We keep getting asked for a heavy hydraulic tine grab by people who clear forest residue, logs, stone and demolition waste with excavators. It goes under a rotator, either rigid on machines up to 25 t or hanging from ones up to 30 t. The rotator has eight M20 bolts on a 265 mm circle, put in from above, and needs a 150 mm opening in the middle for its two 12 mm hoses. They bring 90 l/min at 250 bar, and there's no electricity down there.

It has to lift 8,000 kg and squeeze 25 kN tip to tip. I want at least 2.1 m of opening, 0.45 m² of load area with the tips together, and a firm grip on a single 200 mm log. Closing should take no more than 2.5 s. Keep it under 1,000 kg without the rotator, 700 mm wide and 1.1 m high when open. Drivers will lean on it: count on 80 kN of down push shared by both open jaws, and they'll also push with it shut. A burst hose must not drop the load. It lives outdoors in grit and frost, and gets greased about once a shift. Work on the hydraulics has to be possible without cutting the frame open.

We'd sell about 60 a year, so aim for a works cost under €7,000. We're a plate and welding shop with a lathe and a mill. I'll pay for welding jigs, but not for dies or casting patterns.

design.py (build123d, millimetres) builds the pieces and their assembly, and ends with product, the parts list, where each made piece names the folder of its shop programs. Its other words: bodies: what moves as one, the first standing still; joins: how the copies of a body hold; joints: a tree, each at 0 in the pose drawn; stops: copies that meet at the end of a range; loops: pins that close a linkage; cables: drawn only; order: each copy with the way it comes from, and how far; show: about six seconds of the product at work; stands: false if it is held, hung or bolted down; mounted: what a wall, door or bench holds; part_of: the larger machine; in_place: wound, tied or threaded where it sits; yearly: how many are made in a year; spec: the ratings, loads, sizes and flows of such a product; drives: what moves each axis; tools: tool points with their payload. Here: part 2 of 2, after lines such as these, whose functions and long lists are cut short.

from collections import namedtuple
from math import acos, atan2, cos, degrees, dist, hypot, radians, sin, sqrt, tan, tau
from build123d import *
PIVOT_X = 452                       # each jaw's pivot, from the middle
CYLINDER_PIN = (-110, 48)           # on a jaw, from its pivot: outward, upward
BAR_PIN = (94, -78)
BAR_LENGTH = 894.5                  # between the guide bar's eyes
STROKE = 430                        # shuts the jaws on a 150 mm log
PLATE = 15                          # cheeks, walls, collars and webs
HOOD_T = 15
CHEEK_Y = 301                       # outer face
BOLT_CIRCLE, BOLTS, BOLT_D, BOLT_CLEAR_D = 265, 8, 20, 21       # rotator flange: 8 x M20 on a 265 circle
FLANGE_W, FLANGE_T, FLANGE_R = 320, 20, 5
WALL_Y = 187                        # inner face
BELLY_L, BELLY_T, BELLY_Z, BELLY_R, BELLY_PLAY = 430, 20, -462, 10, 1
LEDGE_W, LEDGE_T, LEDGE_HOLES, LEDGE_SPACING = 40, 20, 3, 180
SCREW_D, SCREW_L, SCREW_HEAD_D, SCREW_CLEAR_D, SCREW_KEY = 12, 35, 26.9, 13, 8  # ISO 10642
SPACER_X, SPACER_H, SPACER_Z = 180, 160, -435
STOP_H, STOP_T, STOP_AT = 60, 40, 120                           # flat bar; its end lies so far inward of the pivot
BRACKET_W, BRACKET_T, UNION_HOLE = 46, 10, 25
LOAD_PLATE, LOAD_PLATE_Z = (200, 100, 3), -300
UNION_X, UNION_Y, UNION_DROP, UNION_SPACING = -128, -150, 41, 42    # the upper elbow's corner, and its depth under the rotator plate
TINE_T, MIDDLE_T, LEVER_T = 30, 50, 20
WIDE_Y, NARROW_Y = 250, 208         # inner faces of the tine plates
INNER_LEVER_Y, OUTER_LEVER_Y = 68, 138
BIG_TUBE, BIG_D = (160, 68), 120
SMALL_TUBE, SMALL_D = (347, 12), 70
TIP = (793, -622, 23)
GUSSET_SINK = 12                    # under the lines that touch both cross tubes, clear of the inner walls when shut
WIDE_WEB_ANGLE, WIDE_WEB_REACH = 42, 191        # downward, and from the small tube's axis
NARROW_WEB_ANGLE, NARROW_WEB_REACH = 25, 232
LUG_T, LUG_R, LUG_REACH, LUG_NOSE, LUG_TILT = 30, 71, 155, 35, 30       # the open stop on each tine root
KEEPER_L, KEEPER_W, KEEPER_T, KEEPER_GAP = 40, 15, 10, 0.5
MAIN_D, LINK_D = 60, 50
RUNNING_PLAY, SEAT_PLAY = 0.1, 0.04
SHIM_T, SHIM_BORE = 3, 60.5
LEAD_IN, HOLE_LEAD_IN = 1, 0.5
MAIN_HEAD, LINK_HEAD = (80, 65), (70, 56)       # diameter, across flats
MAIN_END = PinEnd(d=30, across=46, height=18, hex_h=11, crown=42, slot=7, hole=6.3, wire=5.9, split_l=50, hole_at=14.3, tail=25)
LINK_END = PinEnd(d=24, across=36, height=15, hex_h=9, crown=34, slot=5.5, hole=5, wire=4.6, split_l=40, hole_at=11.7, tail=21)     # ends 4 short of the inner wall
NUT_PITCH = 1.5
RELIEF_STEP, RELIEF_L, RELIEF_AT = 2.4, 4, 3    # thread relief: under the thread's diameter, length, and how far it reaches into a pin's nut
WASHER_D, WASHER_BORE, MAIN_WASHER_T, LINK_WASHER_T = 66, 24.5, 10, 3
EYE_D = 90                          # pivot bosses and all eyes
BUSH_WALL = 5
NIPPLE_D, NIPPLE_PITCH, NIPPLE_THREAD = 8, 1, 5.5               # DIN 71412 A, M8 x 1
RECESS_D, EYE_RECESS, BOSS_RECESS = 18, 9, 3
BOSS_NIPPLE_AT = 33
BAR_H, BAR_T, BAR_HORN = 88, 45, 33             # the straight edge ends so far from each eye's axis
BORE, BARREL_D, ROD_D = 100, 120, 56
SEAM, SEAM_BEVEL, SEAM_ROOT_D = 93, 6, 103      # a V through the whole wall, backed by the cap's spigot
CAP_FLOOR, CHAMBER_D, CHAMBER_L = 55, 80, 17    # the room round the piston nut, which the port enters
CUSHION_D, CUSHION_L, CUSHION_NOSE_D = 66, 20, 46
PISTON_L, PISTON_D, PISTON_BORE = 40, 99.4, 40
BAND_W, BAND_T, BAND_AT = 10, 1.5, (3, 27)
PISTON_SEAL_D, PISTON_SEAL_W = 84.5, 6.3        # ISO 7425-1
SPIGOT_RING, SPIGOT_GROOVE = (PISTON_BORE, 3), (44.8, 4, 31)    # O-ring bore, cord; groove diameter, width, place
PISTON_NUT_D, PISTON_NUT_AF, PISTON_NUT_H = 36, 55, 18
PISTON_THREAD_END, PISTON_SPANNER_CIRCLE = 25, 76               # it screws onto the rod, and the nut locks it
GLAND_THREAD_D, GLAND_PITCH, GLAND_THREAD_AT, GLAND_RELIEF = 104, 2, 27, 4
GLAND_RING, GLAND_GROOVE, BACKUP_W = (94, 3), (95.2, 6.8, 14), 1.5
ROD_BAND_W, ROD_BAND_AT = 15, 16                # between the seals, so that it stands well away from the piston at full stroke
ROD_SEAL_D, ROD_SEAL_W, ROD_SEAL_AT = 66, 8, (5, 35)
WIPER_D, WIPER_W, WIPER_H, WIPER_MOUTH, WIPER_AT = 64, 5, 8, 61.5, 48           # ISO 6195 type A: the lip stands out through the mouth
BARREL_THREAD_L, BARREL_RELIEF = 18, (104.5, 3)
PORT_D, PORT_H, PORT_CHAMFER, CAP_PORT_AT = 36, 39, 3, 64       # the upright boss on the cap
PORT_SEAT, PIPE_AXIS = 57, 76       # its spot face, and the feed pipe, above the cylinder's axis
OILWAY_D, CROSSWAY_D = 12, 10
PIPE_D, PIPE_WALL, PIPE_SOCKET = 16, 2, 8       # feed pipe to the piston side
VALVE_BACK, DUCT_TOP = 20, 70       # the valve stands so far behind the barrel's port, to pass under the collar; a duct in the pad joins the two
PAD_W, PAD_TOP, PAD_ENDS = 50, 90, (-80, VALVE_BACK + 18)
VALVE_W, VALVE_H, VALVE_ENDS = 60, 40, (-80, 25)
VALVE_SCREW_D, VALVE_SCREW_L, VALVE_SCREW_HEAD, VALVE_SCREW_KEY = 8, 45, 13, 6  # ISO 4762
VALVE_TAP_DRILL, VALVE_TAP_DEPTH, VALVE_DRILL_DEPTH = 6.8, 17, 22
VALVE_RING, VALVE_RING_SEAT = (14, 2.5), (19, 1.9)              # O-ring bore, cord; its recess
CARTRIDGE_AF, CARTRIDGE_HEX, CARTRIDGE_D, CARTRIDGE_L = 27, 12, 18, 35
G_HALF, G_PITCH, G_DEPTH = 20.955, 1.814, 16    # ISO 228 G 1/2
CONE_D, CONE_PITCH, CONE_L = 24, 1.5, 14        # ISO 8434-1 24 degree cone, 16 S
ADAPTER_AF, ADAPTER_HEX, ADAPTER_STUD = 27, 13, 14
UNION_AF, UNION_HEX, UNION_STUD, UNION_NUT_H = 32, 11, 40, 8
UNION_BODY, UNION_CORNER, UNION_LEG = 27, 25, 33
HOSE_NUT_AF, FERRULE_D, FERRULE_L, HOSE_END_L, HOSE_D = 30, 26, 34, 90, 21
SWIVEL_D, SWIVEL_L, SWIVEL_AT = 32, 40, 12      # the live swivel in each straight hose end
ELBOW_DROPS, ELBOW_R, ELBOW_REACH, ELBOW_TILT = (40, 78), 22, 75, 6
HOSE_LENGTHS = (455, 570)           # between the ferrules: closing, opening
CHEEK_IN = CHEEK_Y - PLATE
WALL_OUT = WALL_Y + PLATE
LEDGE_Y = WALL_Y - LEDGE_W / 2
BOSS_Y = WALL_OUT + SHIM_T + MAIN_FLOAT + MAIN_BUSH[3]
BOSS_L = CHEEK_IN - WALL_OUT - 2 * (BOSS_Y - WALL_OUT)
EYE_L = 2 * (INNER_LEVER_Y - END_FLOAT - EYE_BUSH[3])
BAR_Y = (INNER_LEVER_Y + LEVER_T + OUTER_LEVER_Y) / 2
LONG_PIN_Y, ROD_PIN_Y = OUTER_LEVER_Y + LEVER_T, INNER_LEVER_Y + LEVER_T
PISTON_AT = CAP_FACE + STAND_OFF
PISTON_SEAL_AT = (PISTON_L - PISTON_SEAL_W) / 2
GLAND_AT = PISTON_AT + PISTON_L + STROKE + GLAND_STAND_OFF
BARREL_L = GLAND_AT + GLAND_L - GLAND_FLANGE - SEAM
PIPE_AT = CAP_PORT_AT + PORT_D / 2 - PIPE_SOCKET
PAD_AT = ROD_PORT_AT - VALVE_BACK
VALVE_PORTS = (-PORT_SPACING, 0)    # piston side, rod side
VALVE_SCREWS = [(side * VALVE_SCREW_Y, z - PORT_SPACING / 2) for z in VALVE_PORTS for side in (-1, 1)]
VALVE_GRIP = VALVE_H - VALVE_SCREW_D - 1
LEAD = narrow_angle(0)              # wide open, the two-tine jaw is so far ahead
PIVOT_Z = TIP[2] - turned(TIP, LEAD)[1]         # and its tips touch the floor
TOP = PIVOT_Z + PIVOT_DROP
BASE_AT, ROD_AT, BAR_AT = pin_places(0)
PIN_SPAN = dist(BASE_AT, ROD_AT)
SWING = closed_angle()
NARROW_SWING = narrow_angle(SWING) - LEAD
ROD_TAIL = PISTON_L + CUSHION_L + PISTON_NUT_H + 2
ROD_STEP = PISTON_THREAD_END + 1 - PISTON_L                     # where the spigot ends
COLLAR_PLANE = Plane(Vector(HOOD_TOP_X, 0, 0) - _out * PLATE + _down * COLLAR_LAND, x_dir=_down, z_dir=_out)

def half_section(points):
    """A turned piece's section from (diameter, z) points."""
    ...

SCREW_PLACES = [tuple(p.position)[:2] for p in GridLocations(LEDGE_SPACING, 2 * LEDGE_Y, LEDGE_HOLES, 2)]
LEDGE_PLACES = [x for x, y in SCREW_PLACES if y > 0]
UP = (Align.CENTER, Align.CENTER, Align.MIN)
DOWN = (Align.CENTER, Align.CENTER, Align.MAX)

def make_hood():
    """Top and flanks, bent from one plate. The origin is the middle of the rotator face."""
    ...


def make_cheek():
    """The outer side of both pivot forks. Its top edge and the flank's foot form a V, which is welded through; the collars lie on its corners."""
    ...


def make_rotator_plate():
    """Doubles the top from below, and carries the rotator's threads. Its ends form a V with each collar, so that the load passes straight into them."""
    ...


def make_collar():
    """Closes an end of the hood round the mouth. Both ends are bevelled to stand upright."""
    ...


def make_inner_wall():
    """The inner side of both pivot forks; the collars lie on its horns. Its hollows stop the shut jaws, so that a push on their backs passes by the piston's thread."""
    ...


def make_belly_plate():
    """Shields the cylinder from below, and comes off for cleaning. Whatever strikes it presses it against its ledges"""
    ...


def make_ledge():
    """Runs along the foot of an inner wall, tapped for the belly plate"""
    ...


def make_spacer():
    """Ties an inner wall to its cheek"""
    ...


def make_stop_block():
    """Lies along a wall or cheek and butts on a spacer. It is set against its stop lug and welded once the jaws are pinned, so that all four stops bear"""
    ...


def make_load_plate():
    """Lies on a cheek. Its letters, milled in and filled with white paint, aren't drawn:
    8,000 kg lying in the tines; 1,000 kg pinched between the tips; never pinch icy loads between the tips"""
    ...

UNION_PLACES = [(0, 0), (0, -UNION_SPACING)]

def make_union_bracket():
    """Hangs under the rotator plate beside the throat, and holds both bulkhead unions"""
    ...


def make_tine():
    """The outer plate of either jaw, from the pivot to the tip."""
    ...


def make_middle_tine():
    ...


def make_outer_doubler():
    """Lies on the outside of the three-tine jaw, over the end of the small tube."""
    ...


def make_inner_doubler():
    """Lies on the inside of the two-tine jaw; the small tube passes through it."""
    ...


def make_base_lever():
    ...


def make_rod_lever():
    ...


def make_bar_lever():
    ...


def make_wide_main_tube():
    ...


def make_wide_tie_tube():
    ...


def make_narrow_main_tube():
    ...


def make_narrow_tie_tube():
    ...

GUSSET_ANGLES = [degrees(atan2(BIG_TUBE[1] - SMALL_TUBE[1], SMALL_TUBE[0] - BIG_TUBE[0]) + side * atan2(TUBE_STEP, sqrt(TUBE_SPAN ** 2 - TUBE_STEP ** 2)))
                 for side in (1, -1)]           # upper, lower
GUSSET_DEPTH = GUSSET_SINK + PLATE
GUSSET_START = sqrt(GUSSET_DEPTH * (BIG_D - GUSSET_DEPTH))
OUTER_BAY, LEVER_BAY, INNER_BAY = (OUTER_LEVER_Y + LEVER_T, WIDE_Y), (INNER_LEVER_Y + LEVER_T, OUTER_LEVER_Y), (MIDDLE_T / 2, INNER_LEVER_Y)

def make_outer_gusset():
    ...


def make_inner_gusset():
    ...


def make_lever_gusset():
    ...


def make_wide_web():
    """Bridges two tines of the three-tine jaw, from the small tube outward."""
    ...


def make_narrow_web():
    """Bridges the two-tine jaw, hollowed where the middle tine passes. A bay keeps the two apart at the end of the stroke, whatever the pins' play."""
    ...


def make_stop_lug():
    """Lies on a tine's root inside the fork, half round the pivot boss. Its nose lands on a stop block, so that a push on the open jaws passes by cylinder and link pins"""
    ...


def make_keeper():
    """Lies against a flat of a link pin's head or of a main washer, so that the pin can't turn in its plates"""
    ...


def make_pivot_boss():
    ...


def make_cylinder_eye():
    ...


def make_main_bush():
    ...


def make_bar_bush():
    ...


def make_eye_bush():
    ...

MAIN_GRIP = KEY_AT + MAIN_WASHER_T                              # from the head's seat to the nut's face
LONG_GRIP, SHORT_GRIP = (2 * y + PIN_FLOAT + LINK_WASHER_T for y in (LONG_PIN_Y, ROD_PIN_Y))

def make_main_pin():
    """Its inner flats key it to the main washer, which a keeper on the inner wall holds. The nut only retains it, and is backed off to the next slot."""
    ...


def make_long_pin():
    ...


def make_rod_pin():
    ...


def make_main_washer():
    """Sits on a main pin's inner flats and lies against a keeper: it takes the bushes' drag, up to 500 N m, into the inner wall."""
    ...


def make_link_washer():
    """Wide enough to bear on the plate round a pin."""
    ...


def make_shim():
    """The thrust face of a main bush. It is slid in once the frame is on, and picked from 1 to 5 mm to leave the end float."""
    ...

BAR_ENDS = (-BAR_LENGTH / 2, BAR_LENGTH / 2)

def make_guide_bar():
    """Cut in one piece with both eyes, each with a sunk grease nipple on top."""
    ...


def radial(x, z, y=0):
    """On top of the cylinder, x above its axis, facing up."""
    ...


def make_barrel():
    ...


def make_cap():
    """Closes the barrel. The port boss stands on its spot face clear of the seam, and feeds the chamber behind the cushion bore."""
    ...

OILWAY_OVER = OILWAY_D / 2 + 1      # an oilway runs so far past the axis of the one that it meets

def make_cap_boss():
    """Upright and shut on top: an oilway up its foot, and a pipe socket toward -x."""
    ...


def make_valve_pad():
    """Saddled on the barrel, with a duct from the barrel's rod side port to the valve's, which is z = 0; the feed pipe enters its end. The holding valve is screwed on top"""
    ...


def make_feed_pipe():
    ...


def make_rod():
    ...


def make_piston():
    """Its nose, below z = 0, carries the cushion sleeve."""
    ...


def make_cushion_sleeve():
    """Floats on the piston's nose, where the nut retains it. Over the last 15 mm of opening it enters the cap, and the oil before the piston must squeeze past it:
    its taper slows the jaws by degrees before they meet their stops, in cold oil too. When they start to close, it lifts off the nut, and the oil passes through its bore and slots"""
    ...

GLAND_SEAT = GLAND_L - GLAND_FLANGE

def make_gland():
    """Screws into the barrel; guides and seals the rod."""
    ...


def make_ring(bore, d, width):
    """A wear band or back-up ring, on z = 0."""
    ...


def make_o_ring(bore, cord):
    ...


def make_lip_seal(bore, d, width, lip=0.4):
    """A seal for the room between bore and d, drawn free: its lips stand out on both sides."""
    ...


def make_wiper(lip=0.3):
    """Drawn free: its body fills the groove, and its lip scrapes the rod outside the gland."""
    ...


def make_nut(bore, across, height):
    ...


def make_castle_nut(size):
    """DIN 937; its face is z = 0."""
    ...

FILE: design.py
def make_split_pin(size):
    """ISO 1234, along x with its legs spread."""
    half, leg = size.crown / 2, size.wire / 2
    with BuildPart() as split_pin:
        with BuildSketch(Plane.YZ):
            Circle(size.wire / 2)
        extrude(amount=half, both=True)
        with BuildSketch():
            with Locations((half + size.wire - 1.3, 0)):
                Circle(size.wire)
                Circle(size.wire - leg, mode=Mode.SUBTRACT)
            for side in (-1, 1):
                with Locations(Location((1.2 - half, 0), 180 + side * 50)):
                    Rectangle(size.split_l - size.crown + 2, leg, align=(Align.MIN, Align.CENTER))
        extrude(amount=leg * 0.8, both=True)
    return split_pin.part


def make_screw():
    """ISO 10642, M12 x 35; the top of its head is z = 0."""
    with BuildPart() as screw:
        revolve(half_section([(0, -SCREW_L), (SCREW_D - 2 * LEAD_IN, -SCREW_L), (SCREW_D, LEAD_IN - SCREW_L), (SCREW_D, (SCREW_D - SCREW_HEAD_D) / 2), (SCREW_HEAD_D, 0), (0, 0)]), Axis.Z)
        with BuildSketch():
            RegularPolygon(SCREW_KEY / 2, 6, major_radius=False)
        extrude(amount=-SCREW_KEY / 2, mode=Mode.SUBTRACT)
    return screw.part


def make_nipple():
    """DIN 71412 A, M8 x 1; its seat is z = 0."""
    with BuildPart() as nipple:
        revolve(half_section([(2, -NIPPLE_THREAD), (NIPPLE_D, -NIPPLE_THREAD), (NIPPLE_D, 0), (5.5, 3), (4.5, 5), (6.5, 6.5), (6.5, 7.5), (4, 9), (2, 9)]), Axis.Z)
        add(make_nut(2, 9, 3))
    return nipple.part


def make_valve_screw():
    """ISO 4762, M8 x 45; its seat is z = 0."""
    d, c = VALVE_SCREW_D, LEAD_IN / 2
    with BuildPart() as screw:
        revolve(half_section([(0, -VALVE_SCREW_L), (d - 2 * c, -VALVE_SCREW_L), (d, c - VALVE_SCREW_L), (d, 0), (VALVE_SCREW_HEAD, 0),
                              (VALVE_SCREW_HEAD, d - c), (VALVE_SCREW_HEAD - 2 * c, d), (0, d)]), Axis.Z)
        with BuildSketch(Plane.XY.offset(d)):
            RegularPolygon(VALVE_SCREW_KEY / 2, 6, major_radius=False)
        extrude(amount=-d / 2, mode=Mode.SUBTRACT)
    return screw.part


def make_holding_valve():
    """A flanged double overcentre valve on x = 0, with its hose ports toward +y and a cartridge in each end, one for each side of the piston."""
    ends = [Plane((VALVE_H / 2, 0, z), x_dir=(1, 0, 0), z_dir=(0, 0, out)) for z, out in zip(VALVE_ENDS, (-1, 1))]
    with BuildPart() as valve:
        with BuildSketch(Plane.XY.offset(VALVE_ENDS[0])):
            Rectangle(VALVE_H, VALVE_W, align=(Align.MIN, Align.CENTER))
        extrude(amount=VALVE_ENDS[1] - VALVE_ENDS[0])
        with BuildSketch(*ends):
            RegularPolygon(CARTRIDGE_AF / 2, 6, major_radius=False)
        extrude(amount=CARTRIDGE_HEX)
        with Locations(*ends):
            Cylinder(CARTRIDGE_D / 2, CARTRIDGE_L, align=UP)
        with Locations(*[Plane((0, 0, z), z_dir=(-1, 0, 0)) for z in VALVE_PORTS]):
            CounterBoreHole(OILWAY_D / 2, VALVE_RING_SEAT[0] / 2, VALVE_RING_SEAT[1], VALVE_H / 2 + OILWAY_OVER)
        with Locations(*[Plane((VALVE_H / 2, VALVE_W / 2, z), z_dir=(0, 1, 0)) for z in VALVE_PORTS]):
            CounterBoreHole(CROSSWAY_D / 2, G_HALF / 2, G_DEPTH, VALVE_W / 2)
        with Locations(*[radial(VALVE_H, z, y) for y, z in VALVE_SCREWS]):
            CounterBoreHole((VALVE_SCREW_D + 1) / 2, (VALVE_SCREW_HEAD + 1) / 2, VALVE_H - VALVE_GRIP, VALVE_H)
    return valve.part


def make_adapter():
    """A hexagon on z = 0, a G 1/2 stud below it and a 16 S cone above."""
    with BuildPart() as adapter:
        add(make_nut(OILWAY_D, ADAPTER_AF, ADAPTER_HEX))
        Cylinder(G_HALF / 2, ADAPTER_STUD, align=DOWN)
        Cylinder(CONE_D / 2, ADAPTER_HEX + CONE_L, align=UP)
        Hole(OILWAY_D / 2)
    return adapter.part


def make_bulkhead_union():
    """An elbow: a hexagon on z = 0, the bulkhead stud below it, and a 16 S cone toward +x."""
    with BuildPart() as union:
        add(make_nut(OILWAY_D, UNION_AF, UNION_HEX))
        Cylinder(CONE_D / 2, UNION_STUD, align=DOWN)
        Box(UNION_BODY, UNION_BODY, UNION_CORNER + UNION_BODY / 2, align=UP)
        with Locations(radial(0, UNION_CORNER)):
            Cylinder(CONE_D / 2, UNION_LEG, align=UP)
            Cylinder(CROSSWAY_D / 2, UNION_LEG, align=UP, mode=Mode.SUBTRACT)
        with Locations((0, 0, -UNION_STUD)):
            Cylinder(OILWAY_D / 2, UNION_STUD + UNION_CORNER + OILWAY_OVER, align=UP, mode=Mode.SUBTRACT)
    return union.part


def swivel_nut():
    """On a hose end's collar; the cone's end is z = 0."""
    with BuildPart() as nut:
        add(make_ring(OILWAY_D, FERRULE_D, 5))
        with Locations((0, 0, 2 - CONE_L)):
            add(make_nut(CONE_D, HOSE_NUT_AF, CONE_L + 3))
    return nut.part


def make_hose_end():
    """Swivel nut, live swivel and swaged ferrule, straight."""
    with BuildPart() as end:
        add(swivel_nut())
        add(make_ring(OILWAY_D, PIPE_D, HOSE_END_L))
        with Locations((0, 0, SWIVEL_AT)):
            add(make_ring(OILWAY_D, SWIVEL_D, SWIVEL_L))
        with Locations((0, 0, HOSE_END_L - FERRULE_L)):
            add(make_ring(OILWAY_D, FERRULE_D, FERRULE_L))
    return end.part


def make_hose_elbow(drop):
    """Swivel nut and swaged ferrule, with a bend of 90 degrees toward +x."""
    with BuildPart() as end:
        add(swivel_nut())
        with BuildLine(Plane.XZ) as stem:
            FilletPolyline((0, 0), (0, drop), (ELBOW_REACH - FERRULE_L, drop), radius=ELBOW_R)
        with BuildSketch() as tube:
            Circle(PIPE_D / 2)
            Circle(OILWAY_D / 2, mode=Mode.SUBTRACT)
        sweep(tube.sketch, stem.line)
        with Locations(radial(ELBOW_REACH - FERRULE_L, drop)):
            add(make_ring(OILWAY_D, FERRULE_D, FERRULE_L))
    return end.part


# ---------------------------------------------------------------- places
SIDES = (-1, 1)                     # near, far
FRAME = Pos(0, 0, TOP)
ENDS = (Rot(0, 0, 0), Rot(0, 0, 180))
WIDE = Pos(PIVOT_X, 0, PIVOT_Z)
NARROW = Pos(-PIVOT_X, 0, PIVOT_Z) * Rot(0, 0, 180) * Rot(0, LEAD, 0)


def upright(y, thickness):
    """Two plates across the pins, from y outward."""
    return [Pos(0, side * (y + thickness / 2) + thickness / 2, 0) * Rot(90, 0, 0) for side in SIDES]


def across(at, y=0, side=1, toward=90):
    """On an axis along y through at (x, z): z points to that side, and x at the angle toward, from outward to upward."""
    return Location(Plane((at[0], y, at[1]), x_dir=(cos(radians(toward)), 0, sin(radians(toward))), z_dir=(0, side, 0)))


def sloped(at, angle):
    return Pos(at[0], 0, at[1]) * Rot(0, angle, 0)


def along(start, end, y=0):
    """z from start to end (x, z), x upward."""
    way = Vector(end[0] - start[0], 0, end[1] - start[1]).normalized()
    return Location(Plane((start[0], y, start[1]), x_dir=(way.Z, 0, -way.X), z_dir=way))


OUTWARD = Rot(0, 90, 0)             # turns z onto x
FLIP = Rot(180, 0, 0)
CYLINDER = along(BASE_AT, ROD_AT)
PISTON = CYLINDER * Pos(0, 0, PISTON_AT)
GLAND = CYLINDER * Pos(0, 0, GLAND_AT)
BARS = [along(BASE_AT, BAR_AT, side * BAR_Y) for side in SIDES]
BAR_EYES = [bar * Pos(0, 0, z) * Rot(90, 0, 0) for bar in BARS for z in (0, BAR_LENGTH)]
CYLINDER_EYES = [CYLINDER * Rot(90, 0, 0), CYLINDER * Pos(0, 0, PIN_SPAN) * Rot(-90, 0, 0)]
NIPPLE_WAY = 60                     # the bosses' nipples point up and outward between wall and cheek, clear of the stop lugs
BOSSES = [WIDE * across((0, 0), side * (BOSS_Y + BOSS_L / 2), side, NIPPLE_WAY) for side in SIDES] + \
         [NARROW * across((0, 0), -side * (BOSS_Y + BOSS_L / 2), side, NIPPLE_WAY) for side in SIDES]
MAIN_PINS = [across((end * PIVOT_X, PIVOT_Z), side * CHEEK_Y, side) for end in (1, -1) for side in SIDES]
LINK_PINS = [WIDE * across(CYLINDER_PIN, -LONG_PIN_Y, -1, 0), NARROW * across(BAR_PIN, LONG_PIN_Y, 1, 45), NARROW * across(CYLINDER_PIN, ROD_PIN_Y, 1, 0)]
NUT_SEATS = [place * Pos(0, 0, -grip) * FLIP for place, grip in zip(MAIN_PINS + LINK_PINS, [MAIN_GRIP] * 4 + [LONG_GRIP, LONG_GRIP, SHORT_GRIP])]
SHIMS = [place * Pos(0, 0, z) for place in MAIN_PINS for z in (-PLATE - SHIM_T, WALL_OUT - CHEEK_Y)]
KEEPERS = [place * Pos((LINK_HEAD[1] + KEEPER_W) / 2 + KEEPER_GAP, 0, 0) for place in LINK_PINS] + \
          [place * Pos(-(MAIN_HEAD[1] + KEEPER_W) / 2 - KEEPER_GAP, 0, WALL_Y - CHEEK_Y) * FLIP for place in MAIN_PINS]
GUSSET_SEATS = [WIDE * sloped(BIG_TUBE, angle) * Pos(GUSSET_START, 0, z) for angle, z in zip(GUSSET_ANGLES, (BIG_D / 2 - GUSSET_DEPTH, GUSSET_SINK - BIG_D / 2))]
# Each stop lies on the free side of its tine: inside the three-tine jaw, outside the two-tine jaw.
LUGS = [WIDE * place for place in upright(WIDE_Y - LUG_T, LUG_T)] + [NARROW * Rot(0, -LEAD, 0) * place for place in reversed(upright(NARROW_Y + TINE_T, LUG_T))]
STOPS = [end * Pos(PIVOT_X - STOP_AT, side * y, PIVOT_Z - LUG_R) for end, y in zip(ENDS, (WALL_OUT + STOP_T / 2, STOP_T / 2 - CHEEK_IN)) for side in SIDES]
CAP_BOSS = CYLINDER * Pos(PORT_SEAT, 0, CAP_PORT_AT) * OUTWARD
PAD = CYLINDER * Pos(0, 0, PAD_AT)
VALVE = PAD * Pos(PAD_TOP, 0, 0)
ADAPTERS = [VALVE * across((VALVE_H / 2, z), VALVE_W / 2, 1, ELBOW_TILT - 90) for z in VALVE_PORTS]
HOSE_ELBOWS = [place * Pos(0, 0, ADAPTER_HEX + CONE_L) for place in ADAPTERS]
BRACKET = FRAME * across((UNION_X, -HOOD_T - FLANGE_T - UNION_DROP), UNION_Y + UNION_CORNER, -1, 0)
UNIONS = [BRACKET * Pos(*at, 0) for at in UNION_PLACES]
HOSE_ENDS = [place * Pos(UNION_LEG, 0, UNION_CORNER) * OUTWARD for place in UNIONS]


def bush_seats(sleeves, length):
    return [place * turn * Pos(0, 0, length / 2) for place in sleeves for turn in (Rot(0, 0, 0), FLIP)]


def nipple_seats(sleeves, z, recess):
    return [place * Pos(EYE_D / 2 - recess, 0, z) * OUTWARD for place in sleeves]


if __name__ == "__main__":
    cheek, collar, inner_wall, spacer = make_cheek(), make_collar(), make_inner_wall(), make_spacer()
    stop_block, stop_lug, shim = make_stop_block(), make_stop_lug(), make_shim()
    ledge, screw, backup_ring = make_ledge(), make_screw(), make_ring(GLAND_GROOVE[0], BORE - SEAT_PLAY, BACKUP_W)
    tine, outer_doubler, inner_doubler = make_tine(), make_outer_doubler(), make_inner_doubler()
    base_lever, rod_lever, bar_lever = make_base_lever(), make_rod_lever(), make_bar_lever()
    outer_gusset, inner_gusset, lever_gusset = make_outer_gusset(), make_inner_gusset(), make_lever_gusset()
    wide_web, keeper = make_wide_web(), make_keeper()
    pivot_boss, cylinder_eye, guide_bar = make_pivot_boss(), make_cylinder_eye(), make_guide_bar()
    main_bush, bar_bush, eye_bush, main_pin, long_pin = make_main_bush(), make_bar_bush(), make_eye_bush(), make_main_pin(), make_long_pin()
    main_washer, link_washer, nipple = make_main_washer(), make_link_washer(), make_nipple()
    castle_nut, split_pin, small_castle_nut, small_split_pin = make_castle_nut(MAIN_END), make_split_pin(MAIN_END), make_castle_nut(LINK_END), make_split_pin(LINK_END)
    piston_band, rod_seal = make_ring(BORE - 2 * BAND_T, BORE - SEAT_PLAY, BAND_W - 0.2), make_lip_seal(ROD_D, ROD_SEAL_D, ROD_SEAL_W)
    adapter, union, valve_screw, valve_ring = make_adapter(), make_bulkhead_union(), make_valve_screw(), make_o_ring(*VALVE_RING)
    union_nut, hose_end = make_nut(CONE_D, UNION_AF, UNION_NUT_H), make_hose_end()
    webs = WIDE * sloped(SMALL_TUBE, WIDE_WEB_ANGLE)
    assembly = Compound(children=[
        FRAME * make_hood(),  # Hood-1
        *[FRAME * end * Pos(0, -CHEEK_IN, 0) * Rot(90, 0, 0) * cheek for end in ENDS],  # Cheek
        FRAME * Pos(0, 0, -HOOD_T - FLANGE_T) * make_rotator_plate(),  # Rotator plate-1
        *[FRAME * end * Location(COLLAR_PLANE) * collar for end in ENDS],  # Collar
        *[FRAME * end * Pos(0, -WALL_Y, 0) * Rot(90, 0, 0) * inner_wall for end in ENDS],  # Inner wall
        *[FRAME * Pos(0, side * LEDGE_Y, BELLY_Z + BELLY_T) * ledge for side in SIDES],  # Ledge
        FRAME * Pos(0, 0, BELLY_Z + BELLY_T) * FLIP * make_belly_plate(),  # Belly plate-1
        *[FRAME * Pos(x, y, BELLY_Z) * FLIP * screw for x, y in SCREW_PLACES],  # Screw
        *[FRAME * Pos(end * SPACER_X + PLATE / 2, side * (WALL_OUT + CHEEK_IN) / 2, SPACER_Z) * Rot(0, -90, 0) * spacer for side in SIDES for end in SIDES],  # Spacer
        *[place * stop_block for place in STOPS],  # Stop block
        BRACKET * Pos(0, 0, -BRACKET_T) * make_union_bracket(),  # Union bracket-1
        FRAME * Pos(0, -CHEEK_Y, LOAD_PLATE_Z) * Rot(90, 0, 0) * make_load_plate(),  # Load plate-1
        *[WIDE * place * tine for place in upright(WIDE_Y, TINE_T)],  # Tine
        *[NARROW * place * tine for place in reversed(upright(NARROW_Y, TINE_T))],  # Tine
        WIDE * Pos(0, MIDDLE_T / 2, 0) * Rot(90, 0, 0) * make_middle_tine(),  # Middle tine-1
        *[WIDE * place * outer_doubler for place in upright(WIDE_Y + TINE_T, TINE_T)],  # Outer doubler
        *[NARROW * place * inner_doubler for place in reversed(upright(NARROW_Y - TINE_T, TINE_T))],  # Inner doubler
        WIDE * across(BIG_TUBE) * make_wide_main_tube(),  # Wide main tube-1
        WIDE * across(SMALL_TUBE) * make_wide_tie_tube(),  # Wide tie tube-1
        NARROW * across(BIG_TUBE) * make_narrow_main_tube(),  # Narrow main tube-1
        NARROW * across(SMALL_TUBE) * make_narrow_tie_tube(),  # Narrow tie tube-1
        *[WIDE * place * base_lever for y in (INNER_LEVER_Y, OUTER_LEVER_Y) for place in upright(y, LEVER_T)],  # Base lever
        *[NARROW * place * rod_lever for place in reversed(upright(INNER_LEVER_Y, LEVER_T))],  # Rod lever
        *[NARROW * place * bar_lever for place in reversed(upright(OUTER_LEVER_Y, LEVER_T))],  # Bar lever
        *[seat * Pos(0, side * sum(OUTER_BAY) / 2, 0) * outer_gusset for seat in GUSSET_SEATS for side in SIDES],  # Outer gusset
        *[seat * Pos(0, side * sum(INNER_BAY) / 2, 0) * inner_gusset for seat in GUSSET_SEATS for side in SIDES],  # Inner gusset
        *[seat * Pos(0, side * sum(LEVER_BAY) / 2, 0) * lever_gusset for seat in GUSSET_SEATS for side in SIDES],  # Lever gusset
        *[webs * place * wide_web for place in (FLIP, Pos(0, 0, -PLATE))],  # Wide web
        NARROW * sloped(SMALL_TUBE, NARROW_WEB_ANGLE) * Pos(0, 0, -PLATE) * make_narrow_web(),  # Narrow web-1
        *[place * pivot_boss for place in BOSSES],  # Pivot boss
        *[place * stop_lug for place in LUGS],  # Stop lug
        *[place * keeper for place in KEEPERS],  # Keeper
        *[place * main_bush for place in bush_seats(BOSSES, BOSS_L)],  # Main bush
        *[place * shim for place in SHIMS],  # Shim
        *[place * main_pin for place in MAIN_PINS],  # Main pin
        *[place * long_pin for place in LINK_PINS[:2]],  # Long pin
        LINK_PINS[2] * make_rod_pin(),  # Rod pin-1
        *[place * Pos(0, 0, -MAIN_WASHER_T) * main_washer for place in NUT_SEATS[:4]],  # Main washer
        *[place * Pos(0, 0, -LINK_WASHER_T) * link_washer for place in NUT_SEATS[4:]],  # Link washer
        *[place * castle_nut for place in NUT_SEATS[:4]],  # Castle nut
        *[place * Pos(0, 0, MAIN_END.hole_at) * split_pin for place in NUT_SEATS[:4]],  # Split pin
        *[place * small_castle_nut for place in NUT_SEATS[4:]],  # Small castle nut
        *[place * Pos(0, 0, LINK_END.hole_at) * small_split_pin for place in NUT_SEATS[4:]],  # Small split pin
        *[bar * across((0, BAR_LENGTH / 2)) * guide_bar for bar in BARS],  # Guide bar
        *[place * bar_bush for place in bush_seats(BAR_EYES, BAR_T)],  # Bar bush
        *[place * cylinder_eye for place in CYLINDER_EYES],  # Cylinder eye
        *[place * eye_bush for place in bush_seats(CYLINDER_EYES, EYE_L)],  # Eye bush
        *[place * nipple for place in nipple_seats(BOSSES, BOSS_NIPPLE_AT - BOSS_L / 2, BOSS_RECESS) + nipple_seats(BAR_EYES + CYLINDER_EYES, 0, EYE_RECESS)],  # Nipple
        CYLINDER * make_cap(),  # Cap-1
        CYLINDER * make_barrel(),  # Barrel-1
        CAP_BOSS * make_cap_boss(),  # Cap boss-1
        CYLINDER * Pos(PIPE_AXIS, 0, PIPE_AT) * make_feed_pipe(),  # Feed pipe-1
        PAD * make_valve_pad(),  # Valve pad-1
        VALVE * make_holding_valve(),  # Holding valve-1
        *[VALVE * Pos(VALVE_RING_SEAT[1] / 2, 0, z) * OUTWARD * valve_ring for z in VALVE_PORTS],  # Valve O-ring
        *[VALVE * Pos(VALVE_GRIP, y, z) * OUTWARD * valve_screw for y, z in VALVE_SCREWS],  # Valve screw
        PISTON * Pos(0, 0, PISTON_L) * make_rod(),  # Rod-1
        PISTON * make_piston(),  # Piston-1
        PISTON * Pos(0, 0, -CUSHION_L) * make_cushion_sleeve(),  # Cushion sleeve-1
        PISTON * Pos(0, 0, -CUSHION_L) * FLIP * make_nut(PISTON_NUT_D, PISTON_NUT_AF, PISTON_NUT_H),  # Piston nut-1
        PISTON * Pos(0, 0, PISTON_SEAL_AT) * make_lip_seal(PISTON_SEAL_D, BORE, PISTON_SEAL_W, 0.6),  # Piston seal-1
        *[PISTON * Pos(0, 0, at + 0.1) * piston_band for at in BAND_AT],  # Piston band
        PISTON * Pos(0, 0, SPIGOT_GROOVE[2] + SPIGOT_GROOVE[1] / 2) * make_o_ring(*SPIGOT_RING),  # Spigot O-ring-1
        GLAND * make_gland(),  # Gland-1
        GLAND * Pos(0, 0, GLAND_GROOVE[2] + GLAND_GROOVE[1] / 2) * make_o_ring(*GLAND_RING),  # Gland O-ring-1
        *[GLAND * Pos(0, 0, GLAND_GROOVE[2] + z) * backup_ring for z in (0, GLAND_GROOVE[1] - BACKUP_W)],  # Back-up ring
        GLAND * Pos(0, 0, ROD_BAND_AT + 0.1) * make_ring(ROD_D, ROD_D + 2 * BAND_T, ROD_BAND_W - 0.2),  # Rod band-1
        *[GLAND * Pos(0, 0, at) * rod_seal for at in ROD_SEAL_AT],  # Rod seal
        GLAND * Pos(0, 0, WIPER_AT) * make_wiper(),  # Wiper-1
        *[place * adapter for place in ADAPTERS],  # Adapter
        *[place * union for place in UNIONS],  # Bulkhead union
        *[place * Pos(0, 0, -BRACKET_T) * FLIP * union_nut for place in UNIONS],  # Union nut
        *[place * hose_end for place in HOSE_ENDS],  # Hose end
        HOSE_ELBOWS[0] * make_hose_elbow(ELBOW_DROPS[0]),  # Hose elbow-1
        HOSE_ELBOWS[1] * make_hose_elbow(ELBOW_DROPS[1]),  # Long hose elbow-1
    ])


# ---------------------------------------------------------------- product
WEAR, S355, PAINT = "wear steel 450 HB", "structural steel S355", "black paint"
BAR_PRESSURE, FLOW = 250, 90        # bar, litres a minute
CLAMP_FORCE, PAYLOAD = 25000, 8000  # N tip to tip; kg
PISTON_AREA = tau / 8 * BORE ** 2
Y, ABOVE, BELOW = [0, 1, 0], [0, 0, 1], [0, 0, -1]


def copies(name, *numbers):
    return [f"{name}-{n}" for n in numbers or (1,)]


def made(name, material, finish=PAINT, **more):
    return {name: {"folder": name.lower().replace(" ", "_"), "material": material, "finish": finish, **more}}


def bought(name, what, material, finish, grams, **more):
    return {name: {"bought": what, "material": material, "finish": finish, "grams": grams, **more}}


def thread(male, d, pitch, start, end):
    """From start to end: heights on the piece's z axis, or points."""
    start, end = ([0, 0, p] if isinstance(p, (int, float)) else list(p) for p in (start, end))
    return {"male": male, "d": d, "pitch": pitch, "from": start, "to": end}


def nipple_thread(bore, z, recess):
    return [thread(False, NIPPLE_D, NIPPLE_PITCH, (EYE_D / 2 - recess, 0, z), (bore / 2 + BUSH_WALL, 0, z))]


def point(place, *local):
    return list((place * Pos(*local)).position) if local else list(place.position)


def way(place, *local):
    return list(Vector(point(place, *(local or (0, 0, 1)))) - place.position)


def on_y(at, y=0):
    return [at[0], y, at[1]]


def put(names, direction, travel):
    return {"put": names, "from": list(direction), "travel": travel}


def put_at(names, places, travel):
    """Each copy comes down the z axis of its place."""
    return [put([name], way(place), travel) for name, place in zip(names, places)]


def put_pair(name, near, far, travel):
    return [put(copies(name, n), [0, side, 0], travel) for n, side in zip((near, far), SIDES)]


def joined(how, first, others):
    return [[first, other, how] for other in others]


HOSE_NUT = [thread(False, CONE_D, CONE_PITCH, 2 - CONE_L, 0)]
PIECES = {}

for piece in [
    *[made(name, WEAR) for name in ("Cheek", "Rotator plate", "Collar", "Inner wall", "Belly plate", "Tine", "Middle tine", "Outer doubler", "Inner doubler", "Wide web", "Narrow web",
                                    "Base lever", "Rod lever", "Bar lever", "Stop lug")],
    made("Guide bar", WEAR, threads=[thread(False, NIPPLE_D, NIPPLE_PITCH, (x, EYE_D / 2 - EYE_RECESS, 0), (x, LINK_D / 2 + BUSH_WALL, 0)) for x in BAR_ENDS]),
    *[made(name, WEAR) for name in ("Wide main tube", "Wide tie tube", "Narrow main tube", "Narrow tie tube")],
    *[made(name, S355) for name in ("Hood", "Spacer", "Stop block", "Union bracket", "Load plate", "Outer gusset", "Inner gusset", "Lever gusset", "Keeper", "Cap", "Cap boss", "Feed pipe")],
    made("Ledge", S355, threads=[thread(False, SCREW_D, 1.75, (x, 0, 0), (x, 0, LEDGE_T)) for x in LEDGE_PLACES]),
    made("Pivot boss", S355, threads=nipple_thread(MAIN_D, BOSS_NIPPLE_AT - BOSS_L / 2, BOSS_RECESS)),
    made("Cylinder eye", S355, threads=nipple_thread(LINK_D, 0, EYE_RECESS)),
    *[made(name, "phosphor bronze", "bronze") for name in ("Main bush", "Bar bush", "Eye bush", "Cushion sleeve")],
    # The pins are turned from bar that is sold quenched and tempered; their journals are then induction-hardened.
    *[made(name, "alloy steel 42CrMo4", "blackened steel", threads=[thread(True, nut.d, NUT_PITCH, -grip - nut.tail, -grip - RELIEF_AT)])
      for name, grip, nut in (("Main pin", MAIN_GRIP, MAIN_END), ("Long pin", LONG_GRIP, LINK_END), ("Rod pin", SHORT_GRIP, LINK_END))],
    made("Main washer", WEAR, "blackened steel"),
    *[made(name, S355, "zinc steel") for name in ("Link washer", "Shim")],
    made("Barrel", S355, threads=[thread(False, GLAND_THREAD_D, GLAND_PITCH, SEAM + BARREL_L, SEAM + BARREL_L - BARREL_THREAD_L)]),
    made("Valve pad", S355, threads=[thread(False, VALVE_SCREW_D, 1.25, (PAD_TOP, y, z), (PAD_TOP - VALVE_TAP_DEPTH, y, z)) for y, z in VALVE_SCREWS]),
    made("Rod", "steel C45", "chrome", threads=[thread(True, PISTON_NUT_D, NUT_PITCH, -ROD_TAIL, ROD_STEP - RELIEF_L)]),
    made("Piston", "steel C45", "steel", threads=[thread(False, PISTON_NUT_D, NUT_PITCH, -CUSHION_L, PISTON_THREAD_END)]),
    made("Gland", "steel C45", "zinc steel", threads=[thread(True, GLAND_THREAD_D, GLAND_PITCH, GLAND_THREAD_AT, GLAND_SEAT - GLAND_RELIEF)]),
    {"Screw": {"bought": f"ISO10642 M{SCREW_D}x{SCREW_L}"}, "Valve screw": {"bought": f"ISO4762 M{VALVE_SCREW_D}x{VALVE_SCREW_L}"}},
    bought("Castle nut", "castle nut DIN 937 M30x1.5", "steel", "zinc steel", 110, threads=[thread(False, MAIN_END.d, NUT_PITCH, 0, MAIN_END.height)]),
    bought("Split pin", "split pin ISO 1234 6.3x50", "steel", "zinc steel", 14, set=True),
    bought("Small castle nut", "castle nut DIN 937 M24x1.5", "steel", "zinc steel", 62, threads=[thread(False, LINK_END.d, NUT_PITCH, 0, LINK_END.height)]),
    bought("Small split pin", "split pin ISO 1234 5x40", "steel", "zinc steel", 7, set=True),
    bought("Nipple", "grease nipple DIN 71412 A M8x1", "steel", "zinc steel", 4, threads=[thread(True, NIPPLE_D, NIPPLE_PITCH, -NIPPLE_THREAD, 0)]),
    bought("Piston nut", "thin nut ISO 8675 M36x1.5", "steel", "steel", 220, threads=[thread(False, PISTON_NUT_D, NUT_PITCH, 0, PISTON_NUT_H)]),
    bought("Piston seal", "double-acting piston seal 100x84.5x6.3, NBR with PTFE face, 400 bar", "rubber NBR", "black rubber", 20),
    bought("Piston band", "guide tape 9.8x1.5 for bore 100, fabric-reinforced phenolic", "phenolic laminate", "brown plastic", 6, flexible=True),
    bought("Rod band", "guide tape 14.8x1.5 for rod 56, fabric-reinforced phenolic", "phenolic laminate", "brown plastic", 5, flexible=True),
    bought("Rod seal", "rod seal 56x66x8, polyurethane, 400 bar", "TPU", "blue plastic", 8),
    bought("Wiper", "rod wiper 56x64x5/8, ISO 6195 A, polyurethane", "TPU", "blue plastic", 4),
    bought("Back-up ring", "split back-up ring 95.2x100x1.5, PTFE", "PTFE", "white plastic", 4, flexible=True),
    {name: {"bought": "ORING %gx%g" % ring, "material": "rubber NBR"} for name, ring in (("Spigot O-ring", SPIGOT_RING), ("Gland O-ring", GLAND_RING), ("Valve O-ring", VALVE_RING))},
    bought("Holding valve", "double overcentre valve, flanged, G 1/2, 350 bar, 140 l/min, pilot ratio 4.5, both sides set to 325 bar", "steel", "zinc steel", 2000,
           threads=[thread(False, G_HALF, G_PITCH, (VALVE_H / 2, VALVE_W / 2, z), (VALVE_H / 2, VALVE_W / 2 - G_DEPTH, z)) for z in VALVE_PORTS]),
    bought("Adapter", "stud adapter ISO 8434-1 16 S, G 1/2 with captive NBR seal, 400 bar", "steel", "zinc steel", 90,
           threads=[thread(True, G_HALF, G_PITCH, -ADAPTER_STUD, 0), thread(True, CONE_D, CONE_PITCH, ADAPTER_HEX + CONE_L, ADAPTER_HEX)]),
    bought("Bulkhead union", "bulkhead elbow union ISO 8434-1 16 S", "steel", "zinc steel", 260,
           threads=[thread(True, CONE_D, CONE_PITCH, -UNION_STUD, 0), thread(True, CONE_D, CONE_PITCH, (UNION_LEG, 0, UNION_CORNER), (UNION_LEG - CONE_L, 0, UNION_CORNER))]),
    bought("Union nut", "bulkhead lock nut M24x1.5", "steel", "zinc steel", 22, threads=[thread(False, CONE_D, CONE_PITCH, 0, UNION_NUT_H)]),
    bought("Hose end", "swaged hose end DKOS 16 S with live swivel, DN 12, 350 bar", "steel", "zinc steel", 370, threads=HOSE_NUT),
    bought("Hose elbow", "swaged hose end DKOS 90 degrees 16 S, DN 12", "steel", "zinc steel", 200, threads=HOSE_NUT),
    bought("Long hose elbow", "swaged hose end DKOS 90 degrees 16 S, long drop, DN 12", "steel", "zinc steel", 225, threads=HOSE_NUT),
]:
    PIECES.update(piece)

FRAME_PLATES = ["Hood-1", "Rotator plate-1", "Union bracket-1", "Load plate-1"] + copies("Spacer", 1, 2, 3, 4) + copies("Stop block", 1, 2, 3, 4) + copies("Keeper", 4, 5, 6, 7) + \
    [name for kind in ("Cheek", "Collar", "Inner wall", "Ledge") for name in copies(kind, 1, 2)]
SHIM_NAMES = copies("Shim", *range(1, len(SHIMS) + 1))
SCREWS = copies("Screw", *range(1, len(SCREW_PLACES) + 1))
WIDE_PLATES = copies("Tine", 1, 2) + copies("Middle tine") + copies("Base lever", 1, 2, 3, 4)
NARROW_PLATES = copies("Tine", 3, 4) + copies("Rod lever", 1, 2) + copies("Bar lever", 1, 2)
GUSSETS = [name for kind in ("Outer gusset", "Inner gusset", "Lever gusset") for name in copies(kind, 1, 2, 3, 4)]
GLAND_SEALS = copies("Rod band") + copies("Rod seal", 1, 2) + copies("Wiper") + copies("Back-up ring", 1, 2) + copies("Gland O-ring")
PISTON_SEALS = copies("Piston seal") + copies("Piston band", 1, 2)
PIN_NAMES = copies("Main pin", 1, 2, 3, 4) + copies("Long pin", 1, 2) + copies("Rod pin")


def pin_set(k):
    kinds, n = (("Main washer", "Castle nut", "Split pin"), k) if k <= 4 else (("Link washer", "Small castle nut", "Small split pin"), k - 4)
    return [PIN_NAMES[k - 1], *[f"{kind}-{n}" for kind in kinds]]


def gusset_steps(name):
    """Two from above and two from below."""
    return [put(copies(name, 1, 2), way(GUSSET_SEATS[0]), 100), put(copies(name, 3, 4), way(GUSSET_SEATS[1], 0, 0, -1), 100)]


def pin_steps(k, travel):
    """A pin from its head's side; washer, nut and split pin from the other. A main washer is laid on its keeper first."""
    name, ring, nut, split_pin = pin_set(k)
    seat, tail = NUT_SEATS[k - 1], (MAIN_END if k <= 4 else LINK_END).tail
    pin_in = put([name], way(seat, 0, 0, -1), travel)
    first = [put([ring], ABOVE, 200), pin_in] if k <= 4 else [pin_in, put([ring], way(seat), tail + MAIN_WASHER_T + 1)]
    if k <= 2:                      # from below, and through the hole in the outer lever
        nut_on = {"put": [nut], "path": [way(seat, 0, 0, WALL_Y - BAR_Y - 15), [0, 0, -300]]}
    else:
        nut_on = put([nut], way(seat), tail + 1)
    return [*first, nut_on, put([split_pin], way(seat, 1, 0, 0), 60)]


def bush_steps(bush_name, numbers, places, first_nipple):
    """Two bushes and a nipple into each of these sleeves."""
    steps = []
    for n in numbers:
        steps += put_at(copies(bush_name, 2 * n - 1, 2 * n), bush_seats([places[n - 1]], 0), 55 if bush_name == "Eye bush" else 35)
        steps += [put(copies("Nipple", first_nipple + n - 1), way(places[n - 1], 1, 0, 0), 20)]
    return steps


def bushes(bush_name, numbers, first_nipple):
    return [name for n in numbers for name in copies(bush_name, 2 * n - 1, 2 * n) + copies("Nipple", first_nipple + n - 1)]


def from_below(name, off):
    """A fitting under the hood comes up between the ledges, and goes onto its seat from off."""
    return {"put": [name], "path": [off, [80, 0, 0], [0, 80, 0], [0, 0, -450]]}


def through_mouth(name, port):
    """A hose's elbow comes in over the rod eye, and is screwed on there: with the jaws open, the valve stands in that end's mouth."""
    return {"put": [name], "path": [[0, CONE_L, 0], [port - VALVE_BACK - 35, 0, 0], [0, -CONE_L, 0], [-180, 0, 0], [0, 0, 300]]}


def hose(k):
    """From an elbow on the valve, in a level half loop across the hood, to a bulkhead union."""
    start = HOSE_ELBOWS[k] * Pos(ELBOW_REACH, 0, ELBOW_DROPS[k]) * OUTWARD
    a, b, out = start.position, Vector(point(HOSE_ENDS[k], 0, 0, HOSE_END_L)), Vector(1, 0, 0)
    side = Vector(0, b.Y - a.Y, b.Z - a.Z) / 2
    middle = Vector((HOSE_LENGTHS[k] - tau / 2 * side.length + a.X + b.X) / 2, a.Y, a.Z) + side
    bend = [[body, list(middle + (out * side.length + side * half) / sqrt(2)), list((side.normalized() - out * half) / sqrt(2))] for body, half in (("barrel", -1), ("frame", 1))]
    return {"d": HOSE_D, "finish": "black rubber", "through": [["barrel", list(a), way(start)], *bend, ["frame", list(b), list(-out)]]}


VALVE_SCREW_NAMES = copies("Valve screw", 1, 2, 3, 4)
BARREL_PARTS = ["Barrel-1", "Cap-1", "Cap boss-1", "Feed pipe-1", "Valve pad-1", "Holding valve-1", "Gland-1", "Hose elbow-1", "Long hose elbow-1", "Cylinder eye-1"] + \
    GLAND_SEALS + VALVE_SCREW_NAMES + copies("Valve O-ring", 1, 2) + copies("Adapter", 1, 2) + bushes("Eye bush", (1,), 9)
BODIES = {
    "frame": FRAME_PLATES + copies("Belly plate") + SCREWS + SHIM_NAMES + copies("Bulkhead union", 1, 2) + copies("Union nut", 1, 2) + copies("Hose end", 1, 2)
    + [name for k in (1, 2, 3, 4) for name in pin_set(k)],
    "three-tine jaw": WIDE_PLATES + GUSSETS + copies("Outer doubler", 1, 2) + copies("Wide web", 1, 2) + ["Wide main tube-1", "Wide tie tube-1", "Keeper-1"]
    + copies("Pivot boss", 1, 2) + copies("Stop lug", 1, 2) + bushes("Main bush", (1, 2), 1) + pin_set(5),
    "two-tine jaw": NARROW_PLATES + copies("Inner doubler", 1, 2) + copies("Keeper", 2, 3) + ["Narrow main tube-1", "Narrow tie tube-1", "Narrow web-1"]
    + copies("Pivot boss", 3, 4) + copies("Stop lug", 3, 4) + bushes("Main bush", (3, 4), 1) + pin_set(6) + pin_set(7),
    "near guide bar": copies("Guide bar", 1) + bushes("Bar bush", (1, 2), 5),
    "far guide bar": copies("Guide bar", 2) + bushes("Bar bush", (3, 4), 5),
    "barrel": BARREL_PARTS,
    "rod": ["Rod-1", "Piston-1", "Cushion sleeve-1", "Piston nut-1", "Spigot O-ring-1", "Cylinder eye-2"] + PISTON_SEALS + bushes("Eye bush", (2,), 9),
}
AXIAL, BACKWARD = way(CYLINDER), way(CYLINDER, 0, 0, -1)
product = {
    "name": "Five-tine bypass grapple",
    "yearly": 60,
    "pieces": PIECES,
    "bodies": BODIES,
    # All welds are MAG fillet and groove welds, those of cap to barrel and of eye to rod through the whole section; their beads aren't drawn
    # The toes of the welds round the main tubes are ground smooth; inside the two-tine jaw's tines the beads end within 4 mm, clear of the inner walls.
    # The piston is drawn onto the rod's shoulder with 800 N m.
    # Gland, piston, piston nut and belly screws are fitted with thread locker, which isn't listed
    "joins": [
        *joined("weld", "Hood-1", ["Rotator plate-1"] + copies("Cheek", 1, 2) + copies("Collar", 1, 2)),
        *joined("weld", "Rotator plate-1", copies("Collar", 1, 2) + ["Union bracket-1"]),
        ["Cheek-1", "Load plate-1", "weld"],
        *[join for n in (1, 2) for join in [
            *joined("weld", f"Cheek-{n}", copies("Collar", 1, 2) + copies("Spacer", 2 * n - 1, 2 * n) + copies("Stop block", n + 2)),
            *joined("weld", f"Inner wall-{n}", copies("Ledge", n) + copies("Collar", 1, 2) + copies("Spacer", 2 * n - 1, 2 * n) + copies("Stop block", n) + copies("Keeper", n + 3, n + 5)),
            [f"Spacer-{2 * n}", f"Stop block-{n}", "weld"], [f"Spacer-{2 * n - 1}", f"Stop block-{n + 2}", "weld"]]],
        *[join for tube in ("Wide main tube-1", "Wide tie tube-1") for join in joined("weld", tube, WIDE_PLATES + GUSSETS)],
        *[join for tube in ("Narrow main tube-1", "Narrow tie tube-1") for join in joined("weld", tube, NARROW_PLATES)],
        *[join for n in (1, 2) for join in [
            *joined("weld", f"Tine-{n}", [f"Outer doubler-{n}", f"Pivot boss-{n}", f"Wide web-{n}"] + copies("Outer gusset", n, n + 2)),
            *joined("weld", "Middle tine-1", [f"Wide web-{n}"] + copies("Inner gusset", n, n + 2)),
            *joined("weld", f"Base lever-{n}", copies("Inner gusset", n, n + 2) + copies("Lever gusset", n, n + 2)),
            *joined("weld", f"Base lever-{n + 2}", copies("Outer gusset", n, n + 2) + copies("Lever gusset", n, n + 2)),
            ["Wide tie tube-1", f"Wide web-{n}", "weld"],
            *joined("weld", f"Tine-{n + 2}", [f"Inner doubler-{n}", f"Pivot boss-{n + 2}"]), [f"Inner doubler-{n}", "Narrow web-1", "weld"]]],
        *[join for n in (1, 2, 3, 4) for join in joined("weld", f"Stop lug-{n}", [f"Tine-{n}", f"Pivot boss-{n}"])],
        ["Narrow tie tube-1", "Narrow web-1", "weld"],
        ["Keeper-1", "Base lever-3", "weld"], ["Keeper-2", "Bar lever-1", "weld"], ["Keeper-3", "Rod lever-1", "weld"],
        *joined("weld", "Cap-1", ["Barrel-1", "Cylinder eye-1", "Cap boss-1"]), ["Barrel-1", "Valve pad-1", "weld"],
        *joined("weld", "Feed pipe-1", ["Cap boss-1", "Valve pad-1"]), ["Rod-1", "Cylinder eye-2", "weld"],
        *[join for sleeve_name, bush_name, count in (("Pivot boss", "Main bush", 4), ("Cylinder eye", "Eye bush", 2))
          for n in range(1, count + 1) for join in joined("press", f"{sleeve_name}-{n}", copies(bush_name, 2 * n - 1, 2 * n))],
        *[join for n in (1, 2) for join in joined("press", f"Guide bar-{n}", copies("Bar bush", *range(4 * n - 3, 4 * n + 1)))],
    ],
    "joints": [
        {"name": "three-tine jaw", "type": "hinge", "on": "frame", "moves": "three-tine jaw", "at": [PIVOT_X, 0, PIVOT_Z], "axis": Y, "range": [0, SWING]},
        {"name": "two-tine jaw", "type": "hinge", "on": "frame", "moves": "two-tine jaw", "at": [-PIVOT_X, 0, PIVOT_Z], "axis": [0, -1, 0], "range": [0, NARROW_SWING]},
        {"name": "base eye", "type": "hinge", "on": "three-tine jaw", "moves": "barrel", "at": on_y(BASE_AT), "axis": Y},
        {"name": "cylinder", "type": "slide", "on": "barrel", "moves": "rod", "at": point(GLAND), "axis": AXIAL, "range": [0, STROKE]},
        *[{"name": name, "type": "hinge", "on": "three-tine jaw", "moves": name, "at": on_y(BASE_AT, side * BAR_Y), "axis": Y} for name, side in zip(("near guide bar", "far guide bar"), SIDES)],
    ],
    "loops": [
        {"between": ["rod", "two-tine jaw"], "at": on_y(ROD_AT), "axis": Y},
        *[{"between": [name, "two-tine jaw"], "at": on_y(BAR_AT, side * BAR_Y), "axis": Y} for name, side in zip(("near guide bar", "far guide bar"), SIDES)],
    ],
    # Shut, each main tube lies in the hollows of both inner walls, and the piston stays off the gland; the two-tine jaw lands as the guide bars' pins take up their play.
    "stops": [*[{"joint": jaw, "at": 0, "between": [f"Stop lug-{n}", f"Stop block-{n}"]} for jaw, numbers in (("three-tine jaw", (1, 2)), ("two-tine jaw", (3, 4))) for n in numbers],
              *[{"joint": jaw, "at": shut, "between": [tube, wall]} for wall in copies("Inner wall", 1, 2)
                for jaw, shut, tube in (("three-tine jaw", SWING, "Wide main tube-1"), ("two-tine jaw", NARROW_SWING, "Narrow main tube-1"))]],
    # These are the closing figures; opening, the cylinder pulls 135 kN at 278 mm/s
    "drives": [{"joint": "cylinder", "by": ["Barrel-1", "Rod-1"], "rated": round(BAR_PRESSURE / 10 * PISTON_AREA, -3), "peak": round(BAR_PRESSURE / 10 * PISTON_AREA, -3),
                "speed": round(FLOW * 1e6 / 60 / PISTON_AREA)}],
    # The holding valve bears the rated load to 121 degrees of swing; beyond, where the grip takes only one thin log, it bears 6,500 kg.
    "tools": [{"on": "Belly plate-1", "at": [0, 0, TOP + BELLY_Z], "payload_kg": PAYLOAD}],
    # Supply: the carrier's oil, 250 bar and 90 l/min, through the rotator to the two bulkhead unions. There is nothing electric.
    # Closing: union 1, hose 1, holding valve, valve pad, feed pipe, cap boss, piston side. Opening: union 2, hose 2, holding valve, valve pad, rod side.
    # The carrier's valve is the driver: centred, or cut off by its pilot lock, it stops the jaws.
    # There is no mechanical brake. The holding valve's springs shut both sides of the piston, up to 325 bar, until pressure in the other hose opens one.
    # So it holds 255 kN of load on the piston side and 175 kN on the rod side, where the open jaws' weight asks 19 kN; a burst hose drops neither load nor jaws.
    # Hoses ISO 18752, DN 12, 350 bar, least bend radius 90; over the whole stroke their centre lines keep R 95 or more
    # The loops tilt as the barrel rises; the live swivels at the unions keep the hoses from twisting.
    "cables": [hose(0), hose(1)],
    # Jaws and frame are each welded on dummy shafts in a jig, then reamed in line.
    # Jaws and cylinder are pinned together on the floor, and the frame is lowered onto them, with 3.5 mm of room on each side of each boss.
    # The stop blocks are welded in from below with the piston 2 mm off the cap, and painted over.
    # In service, the bar pin comes out with the jaws open, the cylinder's pins with them shut, and the cylinder is drawn out of the frame's end.
    # The hoses go onto their unions while the frame lies on the bench, and onto the valve last; their swaged ends are listed singly
    "order": [
        {"put": ["Middle tine-1"]},
        put(["Wide main tube-1", "Wide tie tube-1"], Y, 320),
        *put_pair("Base lever", 1, 2, 230), *gusset_steps("Inner gusset"),
        *put_pair("Base lever", 3, 4, 160), *gusset_steps("Lever gusset"), *put_pair("Tine", 1, 2, 40),
        *gusset_steps("Outer gusset"),
        put(copies("Wide web", 1, 2), way(WIDE * sloped(SMALL_TUBE, WIDE_WEB_ANGLE), 1, 0, 0), 400),
        *put_pair("Outer doubler", 1, 2, 20), *put_pair("Pivot boss", 1, 2, 90), put(copies("Stop lug", 1, 2), way(WIDE, -1, 0, -2), 100), put(["Keeper-1"], [0, -1, 0], 20),
        *bush_steps("Main bush", (1, 2), BOSSES, 1),
        {"group": "cylinder", "steps": [
            {"put": ["Barrel-1"]}, put(["Cap-1"], BACKWARD, 20), put(["Cylinder eye-1"], BACKWARD, 20),
            {"group": "feed", "steps": [{"put": ["Feed pipe-1"]}, put(["Cap boss-1"], BACKWARD, 20), put(["Valve pad-1"], AXIAL, 30)]},
            put(["@feed"], way(CAP_BOSS), 20),
            *bush_steps("Eye bush", (1,), CYLINDER_EYES, 9),
            {"group": "rod", "steps": [
                {"put": ["Rod-1"]}, put(["Cylinder eye-2"], AXIAL, 20), *bush_steps("Eye bush", (2,), CYLINDER_EYES, 9),
                {"group": "gland", "steps": [{"put": ["Gland-1"]}, *[{"put": [name], "in_place": "opened"} for name in GLAND_SEALS]]},
                put(["@gland"], BACKWARD, 600),
                {"group": "piston", "steps": [{"put": ["Piston-1"]}, *[{"put": [name], "in_place": "opened"} for name in PISTON_SEALS + ["Spigot O-ring-1"]]]},
                put(["@piston"], BACKWARD, 90), put(["Cushion sleeve-1"], BACKWARD, 50), put(["Piston nut-1"], BACKWARD, 25)]},
            put(["@rod"], AXIAL, 580),
            put(copies("Valve O-ring", 1, 2), way(CAP_BOSS), 20), put(["Holding valve-1"], way(CAP_BOSS), 20), put(VALVE_SCREW_NAMES, way(CAP_BOSS), 60),
            *put_at(copies("Adapter", 1, 2), ADAPTERS, 20)]},
        put(["@cylinder"], AXIAL, 130),
        *[step for n in (1, 2) for step in [
            {"group": f"guide bar {n}", "steps": [{"put": [f"Guide bar-{n}"]}, *bush_steps("Bar bush", (2 * n - 1, 2 * n), BAR_EYES, 5)]},
            put([f"@guide bar {n}"], way(BARS[0]), 130)]],
        *pin_steps(5, 500),
        {"group": "two-tine jaw", "steps": [
            {"put": ["Narrow main tube-1"]}, *put_pair("Rod lever", 1, 2, 180), put(["Narrow tie tube-1"], Y, 340),
            *put_pair("Bar lever", 1, 2, 110), *put_pair("Inner doubler", 1, 2, 70), *put_pair("Tine", 3, 4, 40),
            put(["Narrow web-1"], way(NARROW * sloped(SMALL_TUBE, NARROW_WEB_ANGLE), 1, 0, 0), 400),
            *put_pair("Pivot boss", 3, 4, 90), put(copies("Stop lug", 3, 4), way(NARROW, -1, 0, -2), 100), put(copies("Keeper", 2, 3), [0, -1, 0], 20),
            *bush_steps("Main bush", (3, 4), BOSSES, 1)]},
        put(["@two-tine jaw"], [-1, 0, 0], 300),
        *pin_steps(7, 330), *pin_steps(6, 500),
        {"group": "frame", "steps": [
            {"put": ["Hood-1"]},
            put(["Rotator plate-1"], BELOW, 480),
            put(["Union bracket-1"], BELOW, 200),
            put(copies("Cheek", 1, 2), BELOW, 50),
            put(copies("Spacer", 1, 2, 3, 4), BELOW, 220),
            *[step for n in (1, 2) for step in [
                {"group": f"inner wall {n}", "steps": [{"put": [f"Inner wall-{n}"]}, put(copies("Keeper", n + 3, n + 5), BELOW, 100)]},
                put([f"@inner wall {n}"], BELOW, 350)]],
            *[put([name], way(end * Location(COLLAR_PLANE), -1, 0, 1.5), 150) for name, end in zip(copies("Collar", 1, 2), ENDS)],
            put(copies("Ledge", 1, 2), BELOW, 60),
            put(["Load plate-1"], [0, -1, 0], 50),
            *[step for n in (1, 2) for step in (
                from_below(f"Bulkhead union-{n}", [0, -UNION_STUD - 1, 0]), from_below(f"Union nut-{n}", [0, UNION_STUD, 0]), from_below(f"Hose end-{n}", [CONE_L, 0, 0]))]]},
        put(["@frame"], ABOVE, 400),
        put(SHIM_NAMES, ABOVE, 200),
        *[step for k in (1, 2, 3, 4) for step in pin_steps(k, 160)],
        put(copies("Stop block", 1, 2, 3, 4), BELOW, 150),
        *[through_mouth(name, port) for name, port in zip(("Hose elbow-1", "Long hose elbow-1"), VALVE_PORTS)],
        put(["Belly plate-1"], BELOW, 60), put(SCREWS, BELOW, 50),
    ],
    "show": [{"move": {"cylinder": 270}, "seconds": 1.5}, {"move": {"cylinder": STROKE}, "seconds": 1}, {"move": {"cylinder": STROKE}, "seconds": 1}, {"move": {"cylinder": 0}, "seconds": 2.3}],
    "stands": False,
    "mounted": ["Hood-1"],
    "part_of": "excavator with rotator",
    "spec": {
        "grams": 905000,
        "size": [None, 635, None],
        "mates": [["Rotator plate-1", f"PCD {BOLT_CIRCLE}"], ["Rotator plate-1", f"M{BOLT_D}"]],
        "loads": [{"in": "Barrel-1", "bar": BAR_PRESSURE},
                  {"on": "Middle tine-1", "newtons": CLAMP_FORCE, "at": point(WIDE, TIP[0], 0, TIP[1]), "way": list(Vector(-TIP[1], 0, TIP[0]).normalized())}],
        "flows": [{"of": "oil", "bar": BAR_PRESSURE, "in": point(ADAPTERS[k]), "out": point(CYLINDER, x, 0, z), "bore": OILWAY_D - 3}
                  for k, x, z in ((0, CHAMBER_D / 2 - 3, CAP_PORT_AT), (1, (BORE + ROD_D) / 4, GLAND_AT - 50))],
    },
}
